We sell racing-drone parts to flying schools and small drone builders, who fit their own motors, electronics and batteries. They want an FPV quadcopter frame kit that outlasts beginners' crashes.

1. Volume: 400 kits a year.
2. Class: 3 inch (76 mm) propellers and 140 mm between diagonal motors. Keep the rear propellers away from the front ones' wake in forward flight.
3. Mass: at most 55 g for the complete kit. It carries up to 125 g of flight gear.
4. Motors: M2 screws on 9 or 12 mm circles, with a shaft clip up to 4 mm across turning at the motor's foot. Each motor pulls 3 N.
5. Electronics: boards up to 33 mm square with M2 holes on a 25.5 mm square, in a stack up to 12 mm tall, and one 6.3 x 11 mm capacitor.
6. Camera: 14 mm wide, held by an M2 screw in each side, with a 10 mm lens. The pilot sets it by hand from 35 to 55 degrees up. It needs protection in a crash.
7. Battery: 63 x 21 x 16 mm, about 50 g, changed without tools. It must stay in under 15 N downward or rearward.
8. Antenna: held at least 12 mm above the frame and clear of the propellers. Its lead is up to 2 mm thick.
9. Crashes: a 20 N downward knock on any motor seat, an upward one on the nose, and one from above or from the side on the antenna's support. Nothing may break.
10. Use: outdoors on grass and hard ground, sometimes damp, 0 to 40 °C.
11. Spares: as few part numbers as possible. A broken arm is replaced with hand tools.
12. Cost: aim for $60 a kit in parts. One-off tooling is budgeted apart, over at least 2,000 kits.

The designer's answer:

### What a crash and a full throttle ask for

Fully loaded, the craft weighs about 125 + 48 = 173 g. Four motors give 12 N against 1.7 N of weight, so thrust is ample. The frame's problems are stiff arms, crash knocks and grams. The 20 N knock is nearly seven times the thrust, so it sets the arms' strength. The battery's 15 N sets its holder.

I count places from the middle of the lower plate's top face, with z up and the nose toward -y.

### Where the four motors go

A square layout with a 140 mm diagonal has 99 mm sides. Its propeller discs come within 49.5 - 38 = 11.5 mm of the centreline. A housing for a 14 mm camera needs about 10 mm there, which leaves little more than 1 mm. I therefore set the motors 107 mm apart across and 90 mm along. The discs then stay 15.5 mm from the centreline, and front and rear discs are 14 mm apart in plan.

| Layout | For | Against |
|---|---|---|
| One four-arm plate with a plain deck | Simple load path | All propellers at one height; two different plates |
| Four bolted arms | Only the broken arm is replaced | At least eight more M3 screws, about 5 g, plus overlapping laminate, with only 7 g in hand |
| Two plates with two arms each | Rear seats 17 mm higher; one part serves twice | A new lower plate means moving the board |

The third wins. The front wake trails down and back, and the raised rear discs sit further from it. The lower plate is the upper one turned over end for end, so one part number covers all four arms. This also serves the cost aim.

### A 2 mm arm, and what it gives up

Each arm is 11.6 mm wide, at 45 degrees, and about 53 mm long from motor to root. A 2 mm section has a modulus of 11.6 x 2² / 6 = 7.7 mm³:

- Thrust: 3 x 53 / 7.7 = 21 MPa.
- Knock: 20 x 53 / 7.7 = about 140 MPa. Woven glass-epoxy bears about 350 MPa or more in bending.

At 3 mm, the two plates would gain about 12.5 g and take the kit to 60 g, over the limit.

Carbon laminate would be about twice as stiff and save some 5 g. I choose glass-epoxy (FR4) because the sheet is cheap, an ordinary circuit-board line drills and routes it, and it cannot short the motor wires taped along it. The price is flex. The arm alone lifts about 1 mm at full thrust, and I expect 1.2 mm with the body's own bending. That is 2.5 N/mm. With 11.5 g at the seat, the arm rings at √(2500 / 0.0115) / 2π = about 74 Hz, so the flight controller needs a soft tune. The glass must run along both arms, so the plate lies on the sheet with its arms along the weave.

### The box for the electronics

Four M3 x 15 standoffs join the plates. A knock on a seat levers on them with up to 20 x 63.75 / 20.5 = 62 N, far below the roughly 1,000 N of preload that 0.6 N m gives an M3 screw. Each M3 x 6 screw passes 2 mm of plate and reaches 4 mm into its standoff.

The board pattern is turned 45 degrees. Square-on, its holes would sit 12.75 mm out: two in the edges of the arm roots, where the arms bend most, and two beyond the waist's 11.3 mm half-width. Turned, two holes lie on the centreline and two in ears beside the arm roots. Four countersunk M2 x 16 screws, each locked by a nut, form the studs. Above the 1.6 mm nuts, 13.4 mm remains for the stack.

### Three soft fittings, held without extra screws

The camera, antenna and battery holders must give way and recover, so all three are 95A TPU. The camera pod and antenna mount have sleeves with 4.7 mm bores, which stretch over the 5 mm standoffs. The sleeves are as long as the gap, so the plates trap them.

**Camera pod.** The standoffs are 20.5 mm apart, which leaves 14.4 mm between the sleeves' flats for the camera. The pivot lies 10.4 mm behind the lens face, and the opening is 16.6 mm long. A 10 mm lens clears it from 35 to 55 degrees. The pod's back stands 0.2 mm from the ends of both plates, so a frontal crash goes into the plates. Below, a cup takes the battery's nose.

**Antenna mount.** An open diamond fin rises 17 mm above the upper plate. The lead passes under an arch and up inside the fin. A box beside it grips the capacitor.

**Battery loop.** A strap with a buckle would add a loose part. I use a closed band, 13.4 mm high inside, which a 16 mm pack stretches by 2.6 mm. I estimate 45 N of squeeze; with a friction of 0.6 that holds 27 N. Its 3 mm roof keeps the pack 1.35 mm below the screw heads. A T-head goes through the plate's window and turns a quarter to lock. It stands 1.2 mm above the plate, lower than the nuts that carry the board.

### Making 400 kits a year

| Piece | Count | Material | Process |
|---|---|---|---|
| Frame plate | 2 | FR4, 2 mm, no copper | Drilled, routed, countersunk |
| Camera pod | 1 | TPU | Injection moulded, with slides |
| Antenna mount | 1 | TPU | Injection moulded, one slide |
| Battery loop | 1 | TPU | Injection moulded, two plain halves |
| Standoff | 4 | Aluminium | Bought, M3 x 15, knurled |
| Frame screw | 8 | Steel | Bought, ISO 7380 M3 x 6 |
| Stack screw and nut | 4 + 4 | Steel | Bought, M2 |

Printing the fittings would suit this volume and need no moulds. Our shop moulds TPU but does not print it, so I accept the tooling and keep the slides few. Moulding asks for 0.5 to 1 degree of draft and cored thick spots.

### Assembly, wiring and repair

1. Push the stack screws up through the lower plate and lock them with nuts.
2. Screw the standoffs on from below.
3. Turn the battery loop into the window.
4. Bring the pod in from the front, then push it and the antenna mount down over their standoffs.
5. Lay the upper plate on and drive its four screws.

The builder fits motors and electronics before the upper plate closes the box. Motor wires enter through the open sides, and the camera's lead leaves the pod's open back. Two slots in the pod's floor let a 2 mm hex driver reach the lower front screws. A rear arm is replaced by removing four frame screws and two motors. A front arm also means moving the board and fittings.

### Check against the brief

| Target | Verdict |
|---|---|
| 140 mm class | Met: √(107² + 90²) = 139.8 mm |
| Rear propellers away from the wake | Seats 17 mm higher; the gain is to be tested |
| 55 g | Met by estimate: plates 25 g, fittings 14 g, hardware 9 g, so 48 g. The program's 42 g stands beside the same FR4 plates; it is about 6 g too low and must be corrected |
| 125 g of gear, 3 N thrust | Met: 21 MPa at the arm root, against about 350 MPa |
| Motor mounts | Met: slots span both circles, around a 4.5 mm relief |
| Electronics | Met if the 12 mm stack includes its own top nuts, which the client must confirm; if not, 12 + 1.6 = 13.6 mm is too tall, and the standoffs, the sleeves on them and the stack screws must be longer. The studs reach 12.3 mm above the lower nuts, and the upper plate lies at 13.4 mm; a 33 mm board's corner clears the tail wall by 1.2 mm |
| Camera, 35 to 55 degrees | Lens opening met at both ends of the tilt: the lens edge reaches about 7.2 mm from the opening's centre, against 8.3 mm. Setting by hand and protection in a crash to be tested |
| Battery, 15 N | To be tested, also after the stretched band has crept at 40 °C: 27 N estimated along the pack; the downward hold is still to be worked out. The pack slides in from the rear without tools |
| Antenna, 12 mm | Met only with the antenna tied at the front end of the fin's slot, about 13 mm above the plate; further back the strut slopes down. The fin stays about 12 mm from the propeller discs |
| 20 N knocks | Arms met, at about 140 MPa; soft fittings to be tested |
| Outdoor use | Not met in the damp: blackened steel screws rust, and must become stainless or zinc-plated. The rest to be tested from 0 to 40 °C |
| Spares, hand tools | Met: one plate serves for every arm |
| $60 | Not costed; the shared plate, FR4 sheet and stock hardware serve it, but plates, mouldings and hardware must be priced before release |

The weak spots are the flexible arms and the band's narrow range. I expect a 15 mm pack to be held much less firmly, and a 17 mm one to be stiff to push in, so the band's height must be settled on real packs before its mould is cut. The moulds are a large outlay for this volume.

design.py (build123d, millimetres) builds the pieces and their assembly, and ends with product, the parts list, where each made piece names the folder of its shop programs. Its other words: bodies: what moves as one, the first standing still; joins: how the copies of a body hold; order: each copy with the way it comes from, and how far; yearly: how many are made in a year; spec: the ratings, loads, sizes and flows of such a product; turn: leaves its place by turning; tools: tool points with their payload.

FILE: design.py
"""Stepped two-plate frame kit for a 3 inch FPV racing quadcopter, 140 mm between diagonal motors.

The nose points to -y. The lower plate carries the front motor seats and the upper plate the rear ones.
It is drawn with its three soft TPU fittings on: camera pod, antenna mount and battery loop. The frame is whole without them.
Motors, propellers, board, camera and battery are the buyer's: the kit has their seats, and no drive or joint.
"""
from math import atan, cos, degrees, radians, sin, sqrt, tan

from build123d import *


# Frame plate, arms toward +y. Thrust lifts a seat 1.2 mm, and a knock gives 140 MPa, a third of what glass-epoxy bears
plate_t = 2
motor_x, motor_y = 53.5, 45
arm_angle, arm_w = 45, 11.6
pad_w, pad_back, pad_tip, pad_flank = 25.2, 1.3, 12.6, 30  # the pad is widest pad_back short of the motor
pad_r, pad_neck_r = 2.5, 6
motor_circles, motor_slot_w = (9, 12), 2.2  # M2 motor mounts on 9 and 12 mm bolt circles
shaft_relief_d = 4.5
notch_y, notch_r = 25.4, 2.5  # V between the two lobes of each end
lobe_y, lobe_x, lobe_side_y, lobe_r = 30.2, (7.2, 12), 27.4, 2
waist_x, waist_y, waist_r = 11.3, 12, 50
arm_root_r = 3.2
ear_r, ear_neck_r, ear_root_r = 3.8, 2, 5
window_l, window_w, window_r, window_d, window_blend_r = 12.8, 5.2, 1, 6.2, 3  # keyhole for the battery loop
stack_pitch = 25.5  # standard 25.5 x 25.5 M2 flight controller pattern, turned 45 degrees
stack_hole_d, stack_sink_d = 2.2, 4.2
post_x, post_y, post_hole_d = 10.25, 27, 3.2

# Standoff: stock M3 x 15 round standoff with a diamond knurl
post_d, post_l, post_chamfer = 5, 15, 0.2
knurl_teeth, knurl_rows, knurl_depth = 16, 10, 0.15
m3_d, m3_pitch, m3_lead_in = 3, 0.5, 0.15  # tapped through

# Screws and nuts
button_d, button_h, button_rim, button_key, button_socket = 5.7, 1.65, 0.3, 2, 1.1  # ISO 7380 M3
button_l = 6
m2_d, m2_pitch, stack_screw_l = 2, 0.4, 16
sunk_head_d, sunk_head_h, sunk_key, sunk_socket = 4, 1.2, 1.3, 0.8  # DIN 7991 M2 head
nut_af, nut_h, nut_chamfer = 4, 1.6, 0.2  # ISO 4032 M2

# Fittings; their sizes count from the middle of the lower plate's top face
draft, core_draft = 1, 0.5  # degrees; the shop prints no TPU, so the fittings are moulded
sleeve_d = 7.2
sleeve_grip, bore_lead_in = 0.3, 0.2  # each bore stretches by sleeve_grip over the crests of its standoff's knurl
pack_w, pack_h = 21, 16  # long 3S 450 mAh pack of 63 x 21 x 16

loop_w, loop_h, loop_l, loop_wall, loop_r = 25.6, 17.5, 13, 1.1, 1.5
loop_roof, ramp_l, ramp_h = 3, 3, 1.9  # the roof keeps the pack off the screw heads, and its ramps lead the pack in
key_play, key_t = 0.15, 1.5  # a side, in the window; the T-head stays lower than the nuts that carry the board
key_squeeze = 0.3  # the neck is so much shorter than the plate is thick: the ears clamp with about 16 N
saddle_h, ramp_angle = 0.5, 35  # the saddle clicks into the window; its flanks and the T-head's are ramps
pack_top = -plate_t - loop_roof

# Camera pod
pod_w, pod_wall, pod_edge, crown_r, shoulder_r = 20.4, 1.6, 1, 3, 10
nose_y, nose_z, face_angle = -56.3, 2.2, 48
crown_z, crown_w, shoulder_z = 25.5, 13.5, 17
pod_back_y = -lobe_y - 0.2  # in a crash its back bears on the ends of both plates
foot_y, heel_y, foot_z = -36.8, -21.8, -22
skirt_w, skirt_z = 25.8, -3.7
cup_r, cup_lip, cup_headroom = 1, 0.6, 0.5  # the cup narrows from a thin lip to the pack's own width
driver_slot_w, driver_slot_x = 3.5, 10  # lets a 2 mm hex driver through the skirt to the lower front screws
lens_at, lens_l, lens_w = 16.2, 16.6, 13.6  # along the face from the nose
rim_w, rim_h, rim_flare = 1.7, 1.5, 1.2
camera_w = 14.4  # between the sleeves' flats; seat for a standard 14 mm nano camera
pivot_y, pivot_z, pivot_d = -38.2, 6.8, 2.2
pivot_seat_d, pivot_seat_depth, pivot_mouth_d = 4.4, 1.5, 5.4
web_y, web_r, web_angle, web_sunk = -35.2, 11, 30, 0.2  # each sleeve blends into the pod's side along a hollow arc

# Antenna mount
tail_y, tail_t = 24.5, 5.5  # front face and thickness of the wall between the sleeves
tail_wall, tail_pocket_x, tail_pocket_w = 1.3, 4.6, 4  # it is cored from below on each side of the fin
fin_w, fin_r, fin_eye_r = 7.2, 2.5, 1.5
fin_knee, fin_top, fin_rear = (29.2, 25), (39, 35.4), (50, 23)  # (y, z)
fin_eye = [(29.9, 23.8), (40.6, 12.8), (48.2, 23), (39, 33.3)]
fin_foot_y = 33
fin_slot_w, fin_slot_y = 2.6, 42  # the slot parts the two rear struts
antenna_y, antenna_z = 31.5, 7  # the antenna's lead passes under an arch in the wall and rises inside the fin
box_x, box_y, box_blend_r = (11.5, 21), (15.5, 25.5), 0.6
capacitor_d, box_floor = 6.3, 1.2  # pocket for a 6.3 x 11 capacitor
pocket_play, rib_r, rib_grip = 0.2, 0.6, 0.2  # three ribs stand rib_grip into the capacitor
lead_notch_w, lead_notch_h = 3.5, 2.5  # its leads leave toward the board

# Loads, in newtons
thrust = 3  # on each seat, from a 1404 motor with a 76 mm propeller
knock, pack_pull = 20, 15

# Places, on the frame
stack_r = stack_pitch / sqrt(2)
stack_spots = [(0, -stack_r), (stack_r, 0), (0, stack_r), (-stack_r, 0)]
post_spots = [(-post_x, -post_y), (post_x, -post_y), (post_x, post_y), (-post_x, post_y)]
motor_spots = [(motor_x, motor_y), (-motor_x, motor_y)]
slot_at, slot_l = sum(motor_circles) / 4, (motor_circles[1] - motor_circles[0]) / 2
belly_z, roof_z, loop_z = -plate_t, post_l, -plate_t - loop_h
nose_up = atan((loop_z - foot_z) / (loop_l / 2 - heel_y))  # without a pack it stands on the pod's heel and the loop's rear edge
stance = Location((0, 0, heel_y * sin(nose_up) - foot_z * cos(nose_up)), (-degrees(nose_up), 0, 0))
sunk_rim = sunk_head_h - (sunk_head_d - m2_d) / 2
stack_screw_z = belly_z + (stack_sink_d - sunk_head_d) / 2 - sunk_rim
nut_turns = [15, 20, 0, 10]  # where each nut's flats come to rest
weave = Rotation(0, 0, arm_angle)  # the laminate's warp and fill run along the two arms
up_face = Vector(0, cos(radians(face_angle)), sin(radians(face_angle)))
lens = Plane(Vector(0, nose_y, nose_z) + up_face * lens_at, x_dir=up_face, z_dir=(0, -up_face.Z, up_face.Y))
chin = Plane((0, foot_y, foot_z), x_dir=(1, 0, 0), z_dir=(0, nose_z - foot_z, foot_y - nose_y))
cup_y = foot_y + pod_wall
pivot_seats = [Plane((side * pod_w / 2, pivot_y, pivot_z), z_dir=(side, 0, 0)) for side in (1, -1)]


def on_arm(along, across):
    """A point of the +x arm, measured from its motor seat."""
    c, s = cos(radians(arm_angle)), sin(radians(arm_angle))
    return motor_x + along * c + across * s, motor_y + along * s - across * c


def on_waist(y):
    """A point of the body's hollow flank."""
    return waist_x + waist_r - sqrt(waist_r**2 - (abs(y) - waist_y) ** 2), y


def round_corners(sketch, corners):
    """Rounds the sketch's corner at each (point, radius), and its mirror image across x = 0."""
    for (x, y), radius in corners:
        fillet([sketch.vertices().sort_by_distance((side, y, 0))[0] for side in sorted({x, -x})], radius)


def plate_outline():
    slope, flank = tan(radians(arm_angle)), tan(radians(pad_flank))
    neck = -pad_back - (pad_w - arm_w) / 2 / flank
    tip = pad_w / 2 - (pad_back + pad_tip) * flank
    necks = [on_arm(neck, -arm_w / 2), on_arm(neck, arm_w / 2)]
    pad = [on_arm(-pad_back, -pad_w / 2), on_arm(pad_tip, -tip), on_arm(pad_tip, tip), on_arm(-pad_back, pad_w / 2)]
    arm_root = (waist_x, necks[0][1] - (necks[0][0] - waist_x) * slope)
    arm_edge = Axis((*necks[1], 0), (-1, -slope, 0))
    to_ear = Vector(stack_r, 0) - arm_edge.position
    run = to_ear.dot(arm_edge.direction)
    ear_neck = tuple(arm_edge.position + arm_edge.direction * (run - sqrt(ear_r**2 + run**2 - to_ear.length**2)))[:2]
    ear_root = on_waist(-ear_r)
    rear_lobe = [(0, notch_y), *((x, lobe_y) for x in lobe_x), on_waist(lobe_side_y)]
    front_lobe = [(x, -y) for x, y in reversed(rear_lobe)]
    with BuildSketch() as outline:
        with BuildLine():
            Polyline(*rear_lobe)
            RadiusArc(rear_lobe[-1], arm_root, -waist_r)
            Polyline(arm_root, necks[0], *pad, necks[1], ear_neck)
            ThreePointArc(ear_neck, (stack_r + ear_r, 0), (stack_r, -ear_r))
            Line((stack_r, -ear_r), ear_root)
            RadiusArc(ear_root, front_lobe[0], -waist_r)
            Polyline(*front_lobe)
            mirror(about=Plane.YZ)
        make_face()
        round_corners(outline, [(p, pad_r) for p in pad] + [(p, pad_neck_r) for p in necks])
        round_corners(outline, [(p, lobe_r) for p in rear_lobe[1:] + front_lobe[:-1]])
        round_corners(outline, [(rear_lobe[0], notch_r), (front_lobe[-1], notch_r)])
        round_corners(outline, [(arm_root, arm_root_r), (ear_neck, ear_neck_r), (ear_root, ear_root_r)])
    return outline.sketch


def window_outline():
    bulge_x = sqrt(window_d**2 - window_w**2) / 2
    with BuildSketch() as window:
        RectangleRounded(window_l, window_w, window_r)
        Circle(window_d / 2)
        round_corners(window, [((bulge_x, side * window_w / 2), window_blend_r) for side in (1, -1)])
    return window.sketch


def make_frame_plate():
    """One part serves twice: on top, and turned over end for end below. It is made with its arms along x and y, on the weave."""
    with BuildPart() as plate:
        extrude(plate_outline(), plate_t, dir=(0, 0, 1))
        with BuildSketch():
            add(window_outline())
            with Locations(*post_spots):
                Circle(post_hole_d / 2)
            with Locations(*motor_spots):
                Circle(shaft_relief_d / 2)
                with PolarLocations(slot_at, 4):
                    SlotCenterToCenter(slot_l, motor_slot_w)
        extrude(amount=plate_t, mode=Mode.SUBTRACT)
        with Locations(*[(x, y, plate_t) for x, y in stack_spots]):
            CounterSinkHole(stack_hole_d / 2, stack_sink_d / 2, counter_sink_angle=90)
    with BuildPart() as on_sheet:
        add(weave.inverse() * plate.part)
    return on_sheet.part


def make_standoff():
    crest, root = post_d / 2, post_d / 2 - knurl_depth
    row = (post_l - 2 * post_chamfer) / knurl_rows
    with BuildPart() as post:
        for n in range(knurl_rows + 1):  # each ring of teeth stands half a tooth on from the last
            with BuildSketch(Plane.XY.offset(post_chamfer + n * row)):
                Polygon(*[Vector(root if (k + n) % 2 else crest, 0).rotate(Axis.Z, k * 180 / knurl_teeth) for k in range(2 * knurl_teeth)], align=None)
        loft(ruled=True)
        Cylinder(crest - post_chamfer, post_l, align=(Align.CENTER, Align.CENTER, Align.MIN))
        with Locations((0, 0, post_l)):
            Hole(m3_d / 2)
        chamfer(post.edges().filter_by(GeomType.CIRCLE).group_by(SortBy.RADIUS)[0], m3_lead_in)
    return post.part


def make_frame_screw():
    top_r, tip = button_key * 0.62, m3_pitch * 0.7
    with BuildPart() as screw:
        with BuildSketch(Plane.XZ):
            with BuildLine():
                Polyline((top_r, button_h), (0, button_h), (0, -button_l), (m3_d / 2 - tip, -button_l),
                         (m3_d / 2, tip - button_l), (m3_d / 2, 0), (button_d / 2, 0), (button_d / 2, button_rim))
                RadiusArc((button_d / 2, button_rim), (top_r, button_h), -button_d / 2)
            make_face()
        revolve(axis=Axis.Z)
        with BuildSketch(Plane.XY.offset(button_h)):
            RegularPolygon(button_key / 2, 6, major_radius=False)
        extrude(amount=-button_socket, mode=Mode.SUBTRACT)
    return screw.part


def make_stack_screw():
    tip = m2_pitch / 2
    with BuildPart() as screw:
        with BuildSketch(Plane.XZ):
            Polygon((0, 0), (0, -stack_screw_l), (m2_d / 2 - tip, -stack_screw_l), (m2_d / 2, tip - stack_screw_l),
                    (m2_d / 2, -sunk_head_h), (sunk_head_d / 2, -sunk_rim), (sunk_head_d / 2, 0), align=None)
        revolve(axis=Axis.Z)
        with BuildSketch():
            RegularPolygon(sunk_key / 2, 6, major_radius=False)
        extrude(amount=-sunk_socket, mode=Mode.SUBTRACT)
    return screw.part


def make_stack_nut():
    face_r, corner_r = nut_af / 2 - 0.05, nut_af / 2 + 2 * nut_chamfer
    with BuildPart() as nut:
        with BuildSketch():
            RegularPolygon(nut_af / 2, 6, major_radius=False)
        extrude(amount=nut_h)
        with BuildSketch(Plane.XZ):
            Polygon((m2_d / 2, 0), (face_r, 0), (corner_r, nut_chamfer), (corner_r, nut_h - nut_chamfer),
                    (face_r, nut_h), (m2_d / 2, nut_h), align=None)
        revolve(axis=Axis.Z, mode=Mode.INTERSECT)
    return nut.part


def on_face(z, depth=0):
    """(y, z) on the pod's lens face, or at a depth behind it."""
    return nose_y + (z - nose_z) / tan(radians(face_angle)) + depth / sin(radians(face_angle)), z


def sleeve_bore():
    """The room for a standoff, with a lead-in at each end."""
    r = (post_d - sleeve_grip) / 2
    with BuildPart() as bore:
        with BuildSketch(Plane.XZ):
            Polygon((0, 0), (r + bore_lead_in, 0), (r, 2 * bore_lead_in), (r, post_l - 2 * bore_lead_in),
                    (r + bore_lead_in, post_l), (0, post_l), align=None)
        revolve(axis=Axis.Z)
    return bore.part


def pod_front(inset=0):
    """The pod's outline across its back; with an inset, the outline of the room inside."""
    half, crown, top = (camera_w if inset else pod_w) / 2, crown_w / 2 - inset, crown_z - inset
    with BuildSketch() as front:
        Polygon((half, foot_z - 1), (half, shoulder_z), (crown, top), (-crown, top), (-half, shoulder_z), (-half, foot_z - 1), align=None)
        round_corners(front, [((half, shoulder_z), shoulder_r), ((crown, top), crown_r - inset)])
    return front.sketch


def pod_room():
    """Room for the camera, open toward the board, and the cup for the pack's nose"""
    inside = Axis(chin.offset(pod_wall).origin, chin.y_dir)
    tip = inside.intersect(lens.offset(-pod_wall))
    low = inside.intersect(Plane.XZ.offset(-foot_y))
    with BuildPart() as room:
        extrude(Plane.XZ.offset(post_y) * pod_front(pod_wall), -nose_y - post_y, taper=core_draft)
        extrude(Plane.XZ.offset(post_y) * pod_front(pod_wall), -heel_y - post_y)
        with BuildSketch(Plane.YZ):
            Polygon((tip.Y, tip.Z), (low.Y, low.Z), (heel_y, low.Z), (heel_y, crown_z), on_face(crown_z, pod_wall), align=None)
        extrude(amount=pod_w, both=True, mode=Mode.INTERSECT)
        for y, width, bottom, top in ((cup_y, pack_w, pack_top - pack_h, pack_top + cup_headroom), (heel_y, skirt_w - 2 * cup_lip, foot_z + cup_lip, skirt_z)):
            with BuildSketch(Plane.XZ.offset(-y)):
                with Locations((0, (bottom + top) / 2)):
                    RectangleRounded(width, top - bottom, cup_r)
        loft(ruled=True)
    return room.part


def lens_opening():
    with BuildPart() as opening:
        with BuildSketch(lens.offset(rim_h)):
            SlotOverall(lens_l, lens_w)
        extrude(amount=-rim_h - pod_wall)
    return opening.part


def pivot_hole():
    """Hole and seat for one M2 camera screw, sunk below z = 0."""
    mouth, depth = (pivot_mouth_d - pivot_seat_d) / 2, (pod_w - camera_w) / 2 + pod_wall
    with BuildPart() as hole:
        with BuildSketch(Plane.XZ):
            Polygon((0, 0), (0, -depth), (pivot_d / 2, -depth), (pivot_d / 2, -pivot_seat_depth),
                    (pivot_seat_d / 2, -pivot_seat_depth), (pivot_seat_d / 2, -mouth), (pivot_mouth_d / 2, 0), align=None)
        revolve(axis=Axis.Z)
    return hole.part


def make_camera_pod():
    """Its sleeves stretch over the front standoffs; on the way down the soft skirt spreads past the lower plate's lobes."""
    side = [(nose_y, nose_z), (foot_y, foot_z), (heel_y, foot_z), (pod_back_y, skirt_z), (pod_back_y, crown_z + 1), on_face(crown_z + 1)]
    flare = (skirt_w - pod_w) / 2
    toe = skirt_w / 2 - (heel_y - foot_y) * tan(radians(draft))
    outside = extrude(Plane.XZ.offset(-pod_back_y) * pod_front(), pod_back_y - nose_y + 1, taper=draft)

    with BuildPart() as skirt:  # landing foot, and bumper round the battery's nose
        with BuildSketch(Plane.XY.offset(foot_z)):
            Polygon((toe - 2 * flare, foot_y - 2 * flare), (toe, foot_y), (skirt_w / 2, heel_y),
                    (-skirt_w / 2, heel_y), (-toe, foot_y), (2 * flare - toe, foot_y - 2 * flare), align=None)
        extrude(amount=-foot_z)
        with BuildSketch(Plane.XZ):
            Polygon((skirt_w / 2, foot_z), (skirt_w / 2, skirt_z), (skirt_w / 2 + skirt_z, 0),
                    (-skirt_w / 2 - skirt_z, 0), (-skirt_w / 2, skirt_z), (-skirt_w / 2, foot_z), align=None)
        extrude(amount=-nose_y, mode=Mode.INTERSECT)
        with BuildSketch(Plane.YZ):
            Polygon(*side, align=None)
        extrude(amount=skirt_w, both=True, mode=Mode.INTERSECT)

    with BuildPart() as rim:  # raised guard round the lens
        for height, width in ((-pod_edge, rim_w + rim_flare + pod_edge), (rim_flare, rim_w)):
            with BuildSketch(lens.offset(height)):
                SlotOverall(lens_l + 2 * width, lens_w + 2 * width)
        loft(ruled=True)
        with BuildSketch(lens.offset(rim_flare)):
            SlotOverall(lens_l + 2 * rim_w, lens_w + 2 * rim_w)
        extrude(amount=rim_h - rim_flare)
        add(outside, mode=Mode.INTERSECT)

    with BuildPart() as webs:  # sleeves for the front standoffs; their webs run on past the ends of both plates
        with BuildSketch() as plan:
            on_sleeve = Vector(post_x, -post_y) + Vector(sleeve_d / 2, 0).rotate(Axis.Z, -web_angle)
            on_side, inner_x = (pod_w / 2 - web_sunk, web_y), post_x - sleeve_d / 2
            with BuildLine():
                Polyline(on_sleeve, (inner_x, -post_y), (inner_x, web_y), on_side)
                RadiusArc(on_side, on_sleeve, web_r)
            make_face()
            with Locations((post_x, -post_y)):
                Circle(sleeve_d / 2)
            mirror(about=Plane.YZ)
        extrude(amount=post_l)
        with BuildSketch(Plane.XY.offset(skirt_z)):
            add(plan.sketch)
            split(bisect_by=Plane.XZ.offset(-pod_back_y))
        extrude(amount=post_l + plate_t - skirt_z)

    with BuildPart() as pod:
        with BuildSketch(Plane.YZ):
            Polygon(*side, align=None)
        extrude(amount=pod_w, both=True)
        add(outside, mode=Mode.INTERSECT)
        chamfer(pod.faces().filter_by(lens).first.edges(), pod_edge)
        add([rim.part, skirt.part, webs.part])
        add([pod_room(), lens_opening()], mode=Mode.SUBTRACT)
        with Locations(*post_spots[:2]):
            add(sleeve_bore(), mode=Mode.SUBTRACT)
        with Locations(*pivot_seats):
            add(pivot_hole(), mode=Mode.SUBTRACT)
        with BuildSketch(Plane.XY.offset(foot_z)):  # these slots also free the skirt's sides from its floor
            with Locations((driver_slot_x, heel_y), (-driver_slot_x, heel_y)):
                SlotCenterToCenter(2 * (post_y + heel_y), driver_slot_w, rotation=90)
        extrude(amount=skirt_z - foot_z, mode=Mode.SUBTRACT)
    return pod.part


def fin_eye_room(length):
    with BuildPart() as eye:
        with BuildSketch(Plane.YZ.offset(-fin_w / 2)) as outline:
            Polygon(*fin_eye, align=None)
            fillet(outline.vertices(), fin_eye_r)
        extrude(amount=length)
    return eye.part


def antenna_way():
    """Open from below: the arch through the wall, and the hollow between the fin's cheeks."""
    with BuildPart() as passage:
        with BuildSketch(Plane.XZ.offset(-tail_y)):
            SlotOverall(2 * antenna_z, fin_slot_w, rotation=90)
        extrude(amount=tail_y - antenna_y - fin_slot_w)
        with BuildSketch():
            with Locations((0, fin_rear[0])):
                SlotOverall(2 * (fin_rear[0] - antenna_y), fin_slot_w, rotation=90)
        extrude(amount=fin_rear[1])
    return passage.part


def make_antenna_mount():
    box_at = (sum(box_x) / 2, sum(box_y) / 2)
    lean = tan(radians(core_draft))
    with BuildPart() as fin:  # carries the antenna, and is a spring under a craft that lands on its back
        with BuildSketch(Plane.YZ) as profile:
            Polygon((fin_knee[0] - fin_knee[1] * lean, 0), (fin_foot_y, 0), fin_rear, fin_top, fin_knee, align=None)
            fillet([profile.vertices().sort_by_distance((*p, 0))[0] for p in (fin_knee, fin_top, fin_rear)], fin_r)
        extrude(amount=fin_w, both=True)
        with BuildSketch(Plane.XZ):
            Trapezoid(fin_w, fin_top[1], 90 - core_draft, align=(Align.CENTER, Align.MIN))
        extrude(amount=-fin_rear[0], mode=Mode.INTERSECT)
        add(fin_eye_room(fin_w), mode=Mode.SUBTRACT)
        with BuildSketch(Plane.XY.offset(fin_rear[1])):
            with Locations((0, fin_rear[0])):
                SlotOverall(2 * (fin_rear[0] - fin_slot_y), fin_slot_w, rotation=90)
        extrude(amount=fin_top[1] - fin_rear[1], mode=Mode.SUBTRACT)

    with BuildPart() as pocket:
        with BuildSketch():
            Circle(capacitor_d / 2 + pocket_play)
            with PolarLocations(capacitor_d / 2 - rib_grip + rib_r, 3, start_angle=90):
                Circle(rib_r, mode=Mode.SUBTRACT)
        extrude(amount=box_floor - post_l)
        mouth, throat = capacitor_d / 2 + pocket_play + bore_lead_in, capacitor_d / 2 - rib_grip - bore_lead_in
        Cone(throat, mouth, mouth - throat, align=(Align.CENTER, Align.CENTER, Align.MAX))
        Box(lead_notch_w, box_y[1] - box_y[0], lead_notch_h, align=(Align.CENTER, Align.MAX, Align.MAX))

    with BuildPart() as mount:
        with BuildSketch() as plan:
            with Locations(*post_spots[2:]):
                Circle(sleeve_d / 2)
            with Locations((0, tail_y)):
                Rectangle(2 * post_x, tail_t, align=(Align.CENTER, Align.MIN))
            with Locations(box_at):  # on the left side only
                Rectangle(box_x[1] - box_x[0], box_y[1] - box_y[0])
            fillet([plan.vertices().sort_by_distance(p)[0] for p in ((box_x[0], post_y - sleeve_d / 2), (post_x + sleeve_d / 2, box_y[1]))], box_blend_r)
        extrude(amount=post_l, taper=core_draft)
        add(fin.part)
        add(antenna_way(), mode=Mode.SUBTRACT)
        with BuildSketch():
            with Locations(*[(side * tail_pocket_x, tail_y + tail_t / 2) for side in (1, -1)]):
                SlotOverall(tail_pocket_w, tail_t - 2 * tail_wall)
        extrude(amount=post_l - tail_wall, taper=core_draft, mode=Mode.SUBTRACT)
        with Locations(*post_spots[2:]):
            add(sleeve_bore(), mode=Mode.SUBTRACT)
        with Locations((*box_at, post_l)):
            add(pocket.part, mode=Mode.SUBTRACT)
    return mount.part


def make_battery_loop():
    """Its T-head goes crosswise through the lower plate's window. A quarter turn draws it up on its ramps
    until the saddle clicks into the window, and the short neck keeps the roof pressed against the plate."""
    key_l, key_w = window_l - 2 * key_play, window_w - 2 * key_play
    climb = key_squeeze + saddle_h
    run = climb / tan(radians(ramp_angle))
    with BuildPart() as loop:
        with BuildSketch(Plane.XZ):
            with Locations((0, loop_z + loop_h / 2)):
                RectangleRounded(loop_w, loop_h, loop_r + loop_wall)
        extrude(amount=loop_l / 2, taper=core_draft)
        for y, rise in ((0, 0), (loop_l / 2 - ramp_l, 0), (loop_l / 2, ramp_h)):
            ease = y * tan(radians(core_draft))
            bottom, top = loop_z + loop_wall - ease, pack_top + ease + rise
            with BuildSketch(Plane.XZ.offset(y)):
                with Locations((0, (bottom + top) / 2)):
                    RectangleRounded(loop_w - 2 * (loop_wall - ease), top - bottom, loop_r)
        loft(ruled=True, mode=Mode.SUBTRACT)
        mirror(about=Plane.XZ)

        with BuildSketch(Plane.XY.offset(belly_z)) as seat:  # saddle
            RectangleRounded(window_l, window_w, window_r)
        extrude(amount=saddle_h, taper=90 - ramp_angle)
        extrude(seat.sketch, -saddle_h)
        with BuildSketch(Plane.XY.offset(belly_z - saddle_h)):  # neck
            Circle(window_d / 2)
        extrude(amount=saddle_h + plate_t - key_squeeze + key_t)
        with BuildPart():  # T-head
            with BuildSketch(Plane.XY.offset(-key_squeeze)):
                RectangleRounded(key_w, key_l, window_r)
            extrude(amount=key_t)
            with BuildSketch(Plane.XZ):
                with Locations((0, -key_squeeze)):
                    Polygon((key_w / 2 - run, 0), (key_w / 2, climb), (key_w / 2, key_t), (-key_w / 2, key_t), (-key_w / 2, climb), (run - key_w / 2, 0), align=None)
            extrude(amount=key_l, both=True, mode=Mode.INTERSECT)
    return loop.part


if __name__ == "__main__":
    plate, standoff = make_frame_plate(), make_standoff()
    frame_screw, stack_screw, stack_nut = make_frame_screw(), make_stack_screw(), make_stack_nut()
    turned_over = (180, 0, 0)
    assembly = Compound(children=[
        stance * Rotation(*turned_over) * weave * plate,  # Frame plate-1
        stance * Location((0, 0, roof_z)) * weave * plate,  # Frame plate-2
        *[stance * Location((x, y, 0)) * standoff for x, y in post_spots],  # Standoff
        *[stance * Location((x, y, belly_z), turned_over) * frame_screw for x, y in post_spots],  # Frame screw
        *[stance * Location((x, y, roof_z + plate_t)) * frame_screw for x, y in post_spots],  # Frame screw
        *[stance * Location((x, y, stack_screw_z), turned_over) * stack_screw for x, y in stack_spots],  # Stack screw
        *[stance * Location((x, y, 0), (0, 0, turn)) * stack_nut for (x, y), turn in zip(stack_spots, nut_turns)],  # Stack nut
        stance * make_camera_pod(),  # Camera pod-1
        stance * make_antenna_mount(),  # Antenna mount-1
        stance * make_battery_loop(),  # Battery loop-1
    ])


def copies(name, first=1, last=4):
    return [f"{name}-{n}" for n in range(first, last + 1)]


def on_frame(x, y, z):
    """A point of the frame, where it stands."""
    return list((stance * Pos(x, y, z)).position)


def way(x, y, z):
    """A direction or a move on the frame, as it stands."""
    return list(Vector(x, y, z).rotate(Axis.X, -degrees(nose_up)))


above, below, aft = way(0, 0, 1), way(0, 0, -1), way(0, 1, 0)
motor_seats = [(plate_copy, on_frame(x, side * y, z)) for plate_copy, side, z in (("Frame plate-1", -1, 0), ("Frame plate-2", 1, roof_z + plate_t))
               for x, y in motor_spots]

product = {
    "name": "3 inch FPV quadcopter Z frame kit",
    "yearly": 400,
    "pieces": {
        "Frame plate": {"folder": "frame_plate", "material": "FR4", "finish": "#3a3a3a plastic"},
        "Camera pod": {"folder": "camera_pod", "material": "TPU", "finish": "black plastic"},  # the three fittings are 95 Shore A
        "Antenna mount": {"folder": "antenna_mount", "material": "TPU", "finish": "black plastic"},
        "Battery loop": {"folder": "battery_loop", "material": "TPU", "finish": "black plastic"},
        "Standoff": {"bought": f"knurled round aluminium standoff M{m3_d} x {post_l}, outside {post_d}", "material": "aluminium 6061-T6",
                     "finish": "black anodised", "grams": 0.55,
                     "threads": [{"male": False, "d": m3_d, "pitch": m3_pitch, "from": [0, 0, 0], "to": [0, 0, post_l]}]},
        "Frame screw": {"bought": f"ISO7380 M3x{button_l}", "finish": "blackened steel"},
        "Stack screw": {"bought": f"DIN 7991 countersunk socket screw M2x{stack_screw_l}", "material": "steel", "finish": "blackened steel", "grams": 0.4,
                        "threads": [{"male": True, "d": m2_d, "pitch": m2_pitch, "from": [0, 0, -sunk_head_h], "to": [0, 0, -stack_screw_l]}]},
        "Stack nut": {"bought": "ISO4032 M2", "finish": "zinc steel"},
    },
    "bodies": {"frame": []},  # nothing moves
    "joins": [["Battery loop-1", "Frame plate-1", "snap"],
              *(["Camera pod-1", post, "press"] for post in copies("Standoff", 1, 2)),
              *(["Antenna mount-1", post, "press"] for post in copies("Standoff", 3, 4))],
    # Frame screws (0.6 N m) and stack nuts (0.2 N m) go on with medium threadlocker, which is not listed as a join
    "order": [
        {"put": ["Frame plate-1"]},
        {"put": copies("Stack screw"), "from": below, "travel": 20},
        {"put": copies("Stack nut"), "from": above, "travel": 20},
        {"put": copies("Standoff"), "from": above, "travel": 20},
        {"put": copies("Frame screw"), "from": below, "travel": 12},
        {"put": ["Battery loop-1"], "turn": {"at": on_frame(0, 0, 0), "axis": above, "angle": 90}, "from": below, "travel": 10},
        {"put": ["Camera pod-1"], "path": [way(0, 0, post_l + 0.5), way(0, -30, 0)]},
        {"put": ["Antenna mount-1"], "from": above, "travel": 20},
        {"put": ["Frame plate-2"], "from": above, "travel": 25},
        {"put": copies("Frame screw", 5, 8), "from": above, "travel": 12},
    ],
    "tools": [{"on": "Frame plate-1", "at": on_frame(0, 0, 0), "payload_kg": 0.125}],  # the buyer's flight gear, spread over the frame; stated at one point
    "spec": {
        "mates": [["Frame plate-1", f"holes {stack_pitch}"], *([name, f"PCD {motor_circles[0]}"] for name in copies("Frame plate", 1, 2))],
        "loads": [
            *({"on": plate_copy, "newtons": thrust, "way": above, "at": seat} for plate_copy, seat in motor_seats),
            # a knock on a front and a rear motor seat, on the fin from above and from the side, and on the nose
            *({"on": plate_copy, "newtons": knock, "way": below, "at": seat} for plate_copy, seat in motor_seats[::2]),
            {"on": "Antenna mount-1", "newtons": knock, "way": below, "at": on_frame(0, fin_top[0], fin_top[1] - 1)},
            {"on": "Antenna mount-1", "newtons": knock, "way": [1, 0, 0], "at": on_frame(-fin_w / 2, fin_top[0], fin_top[1] - 2)},
            {"on": "Camera pod-1", "newtons": knock, "way": above, "at": on_frame(0, nose_y + 1, nose_z - 1)},
            # the pack at 30 g, downward and aft
            *({"on": "Battery loop-1", "newtons": pack_pull, "way": pull, "at": on_frame(0, 0, loop_z + loop_wall)} for pull in (below, aft)),
        ],
        "grams": 42,
    },
}
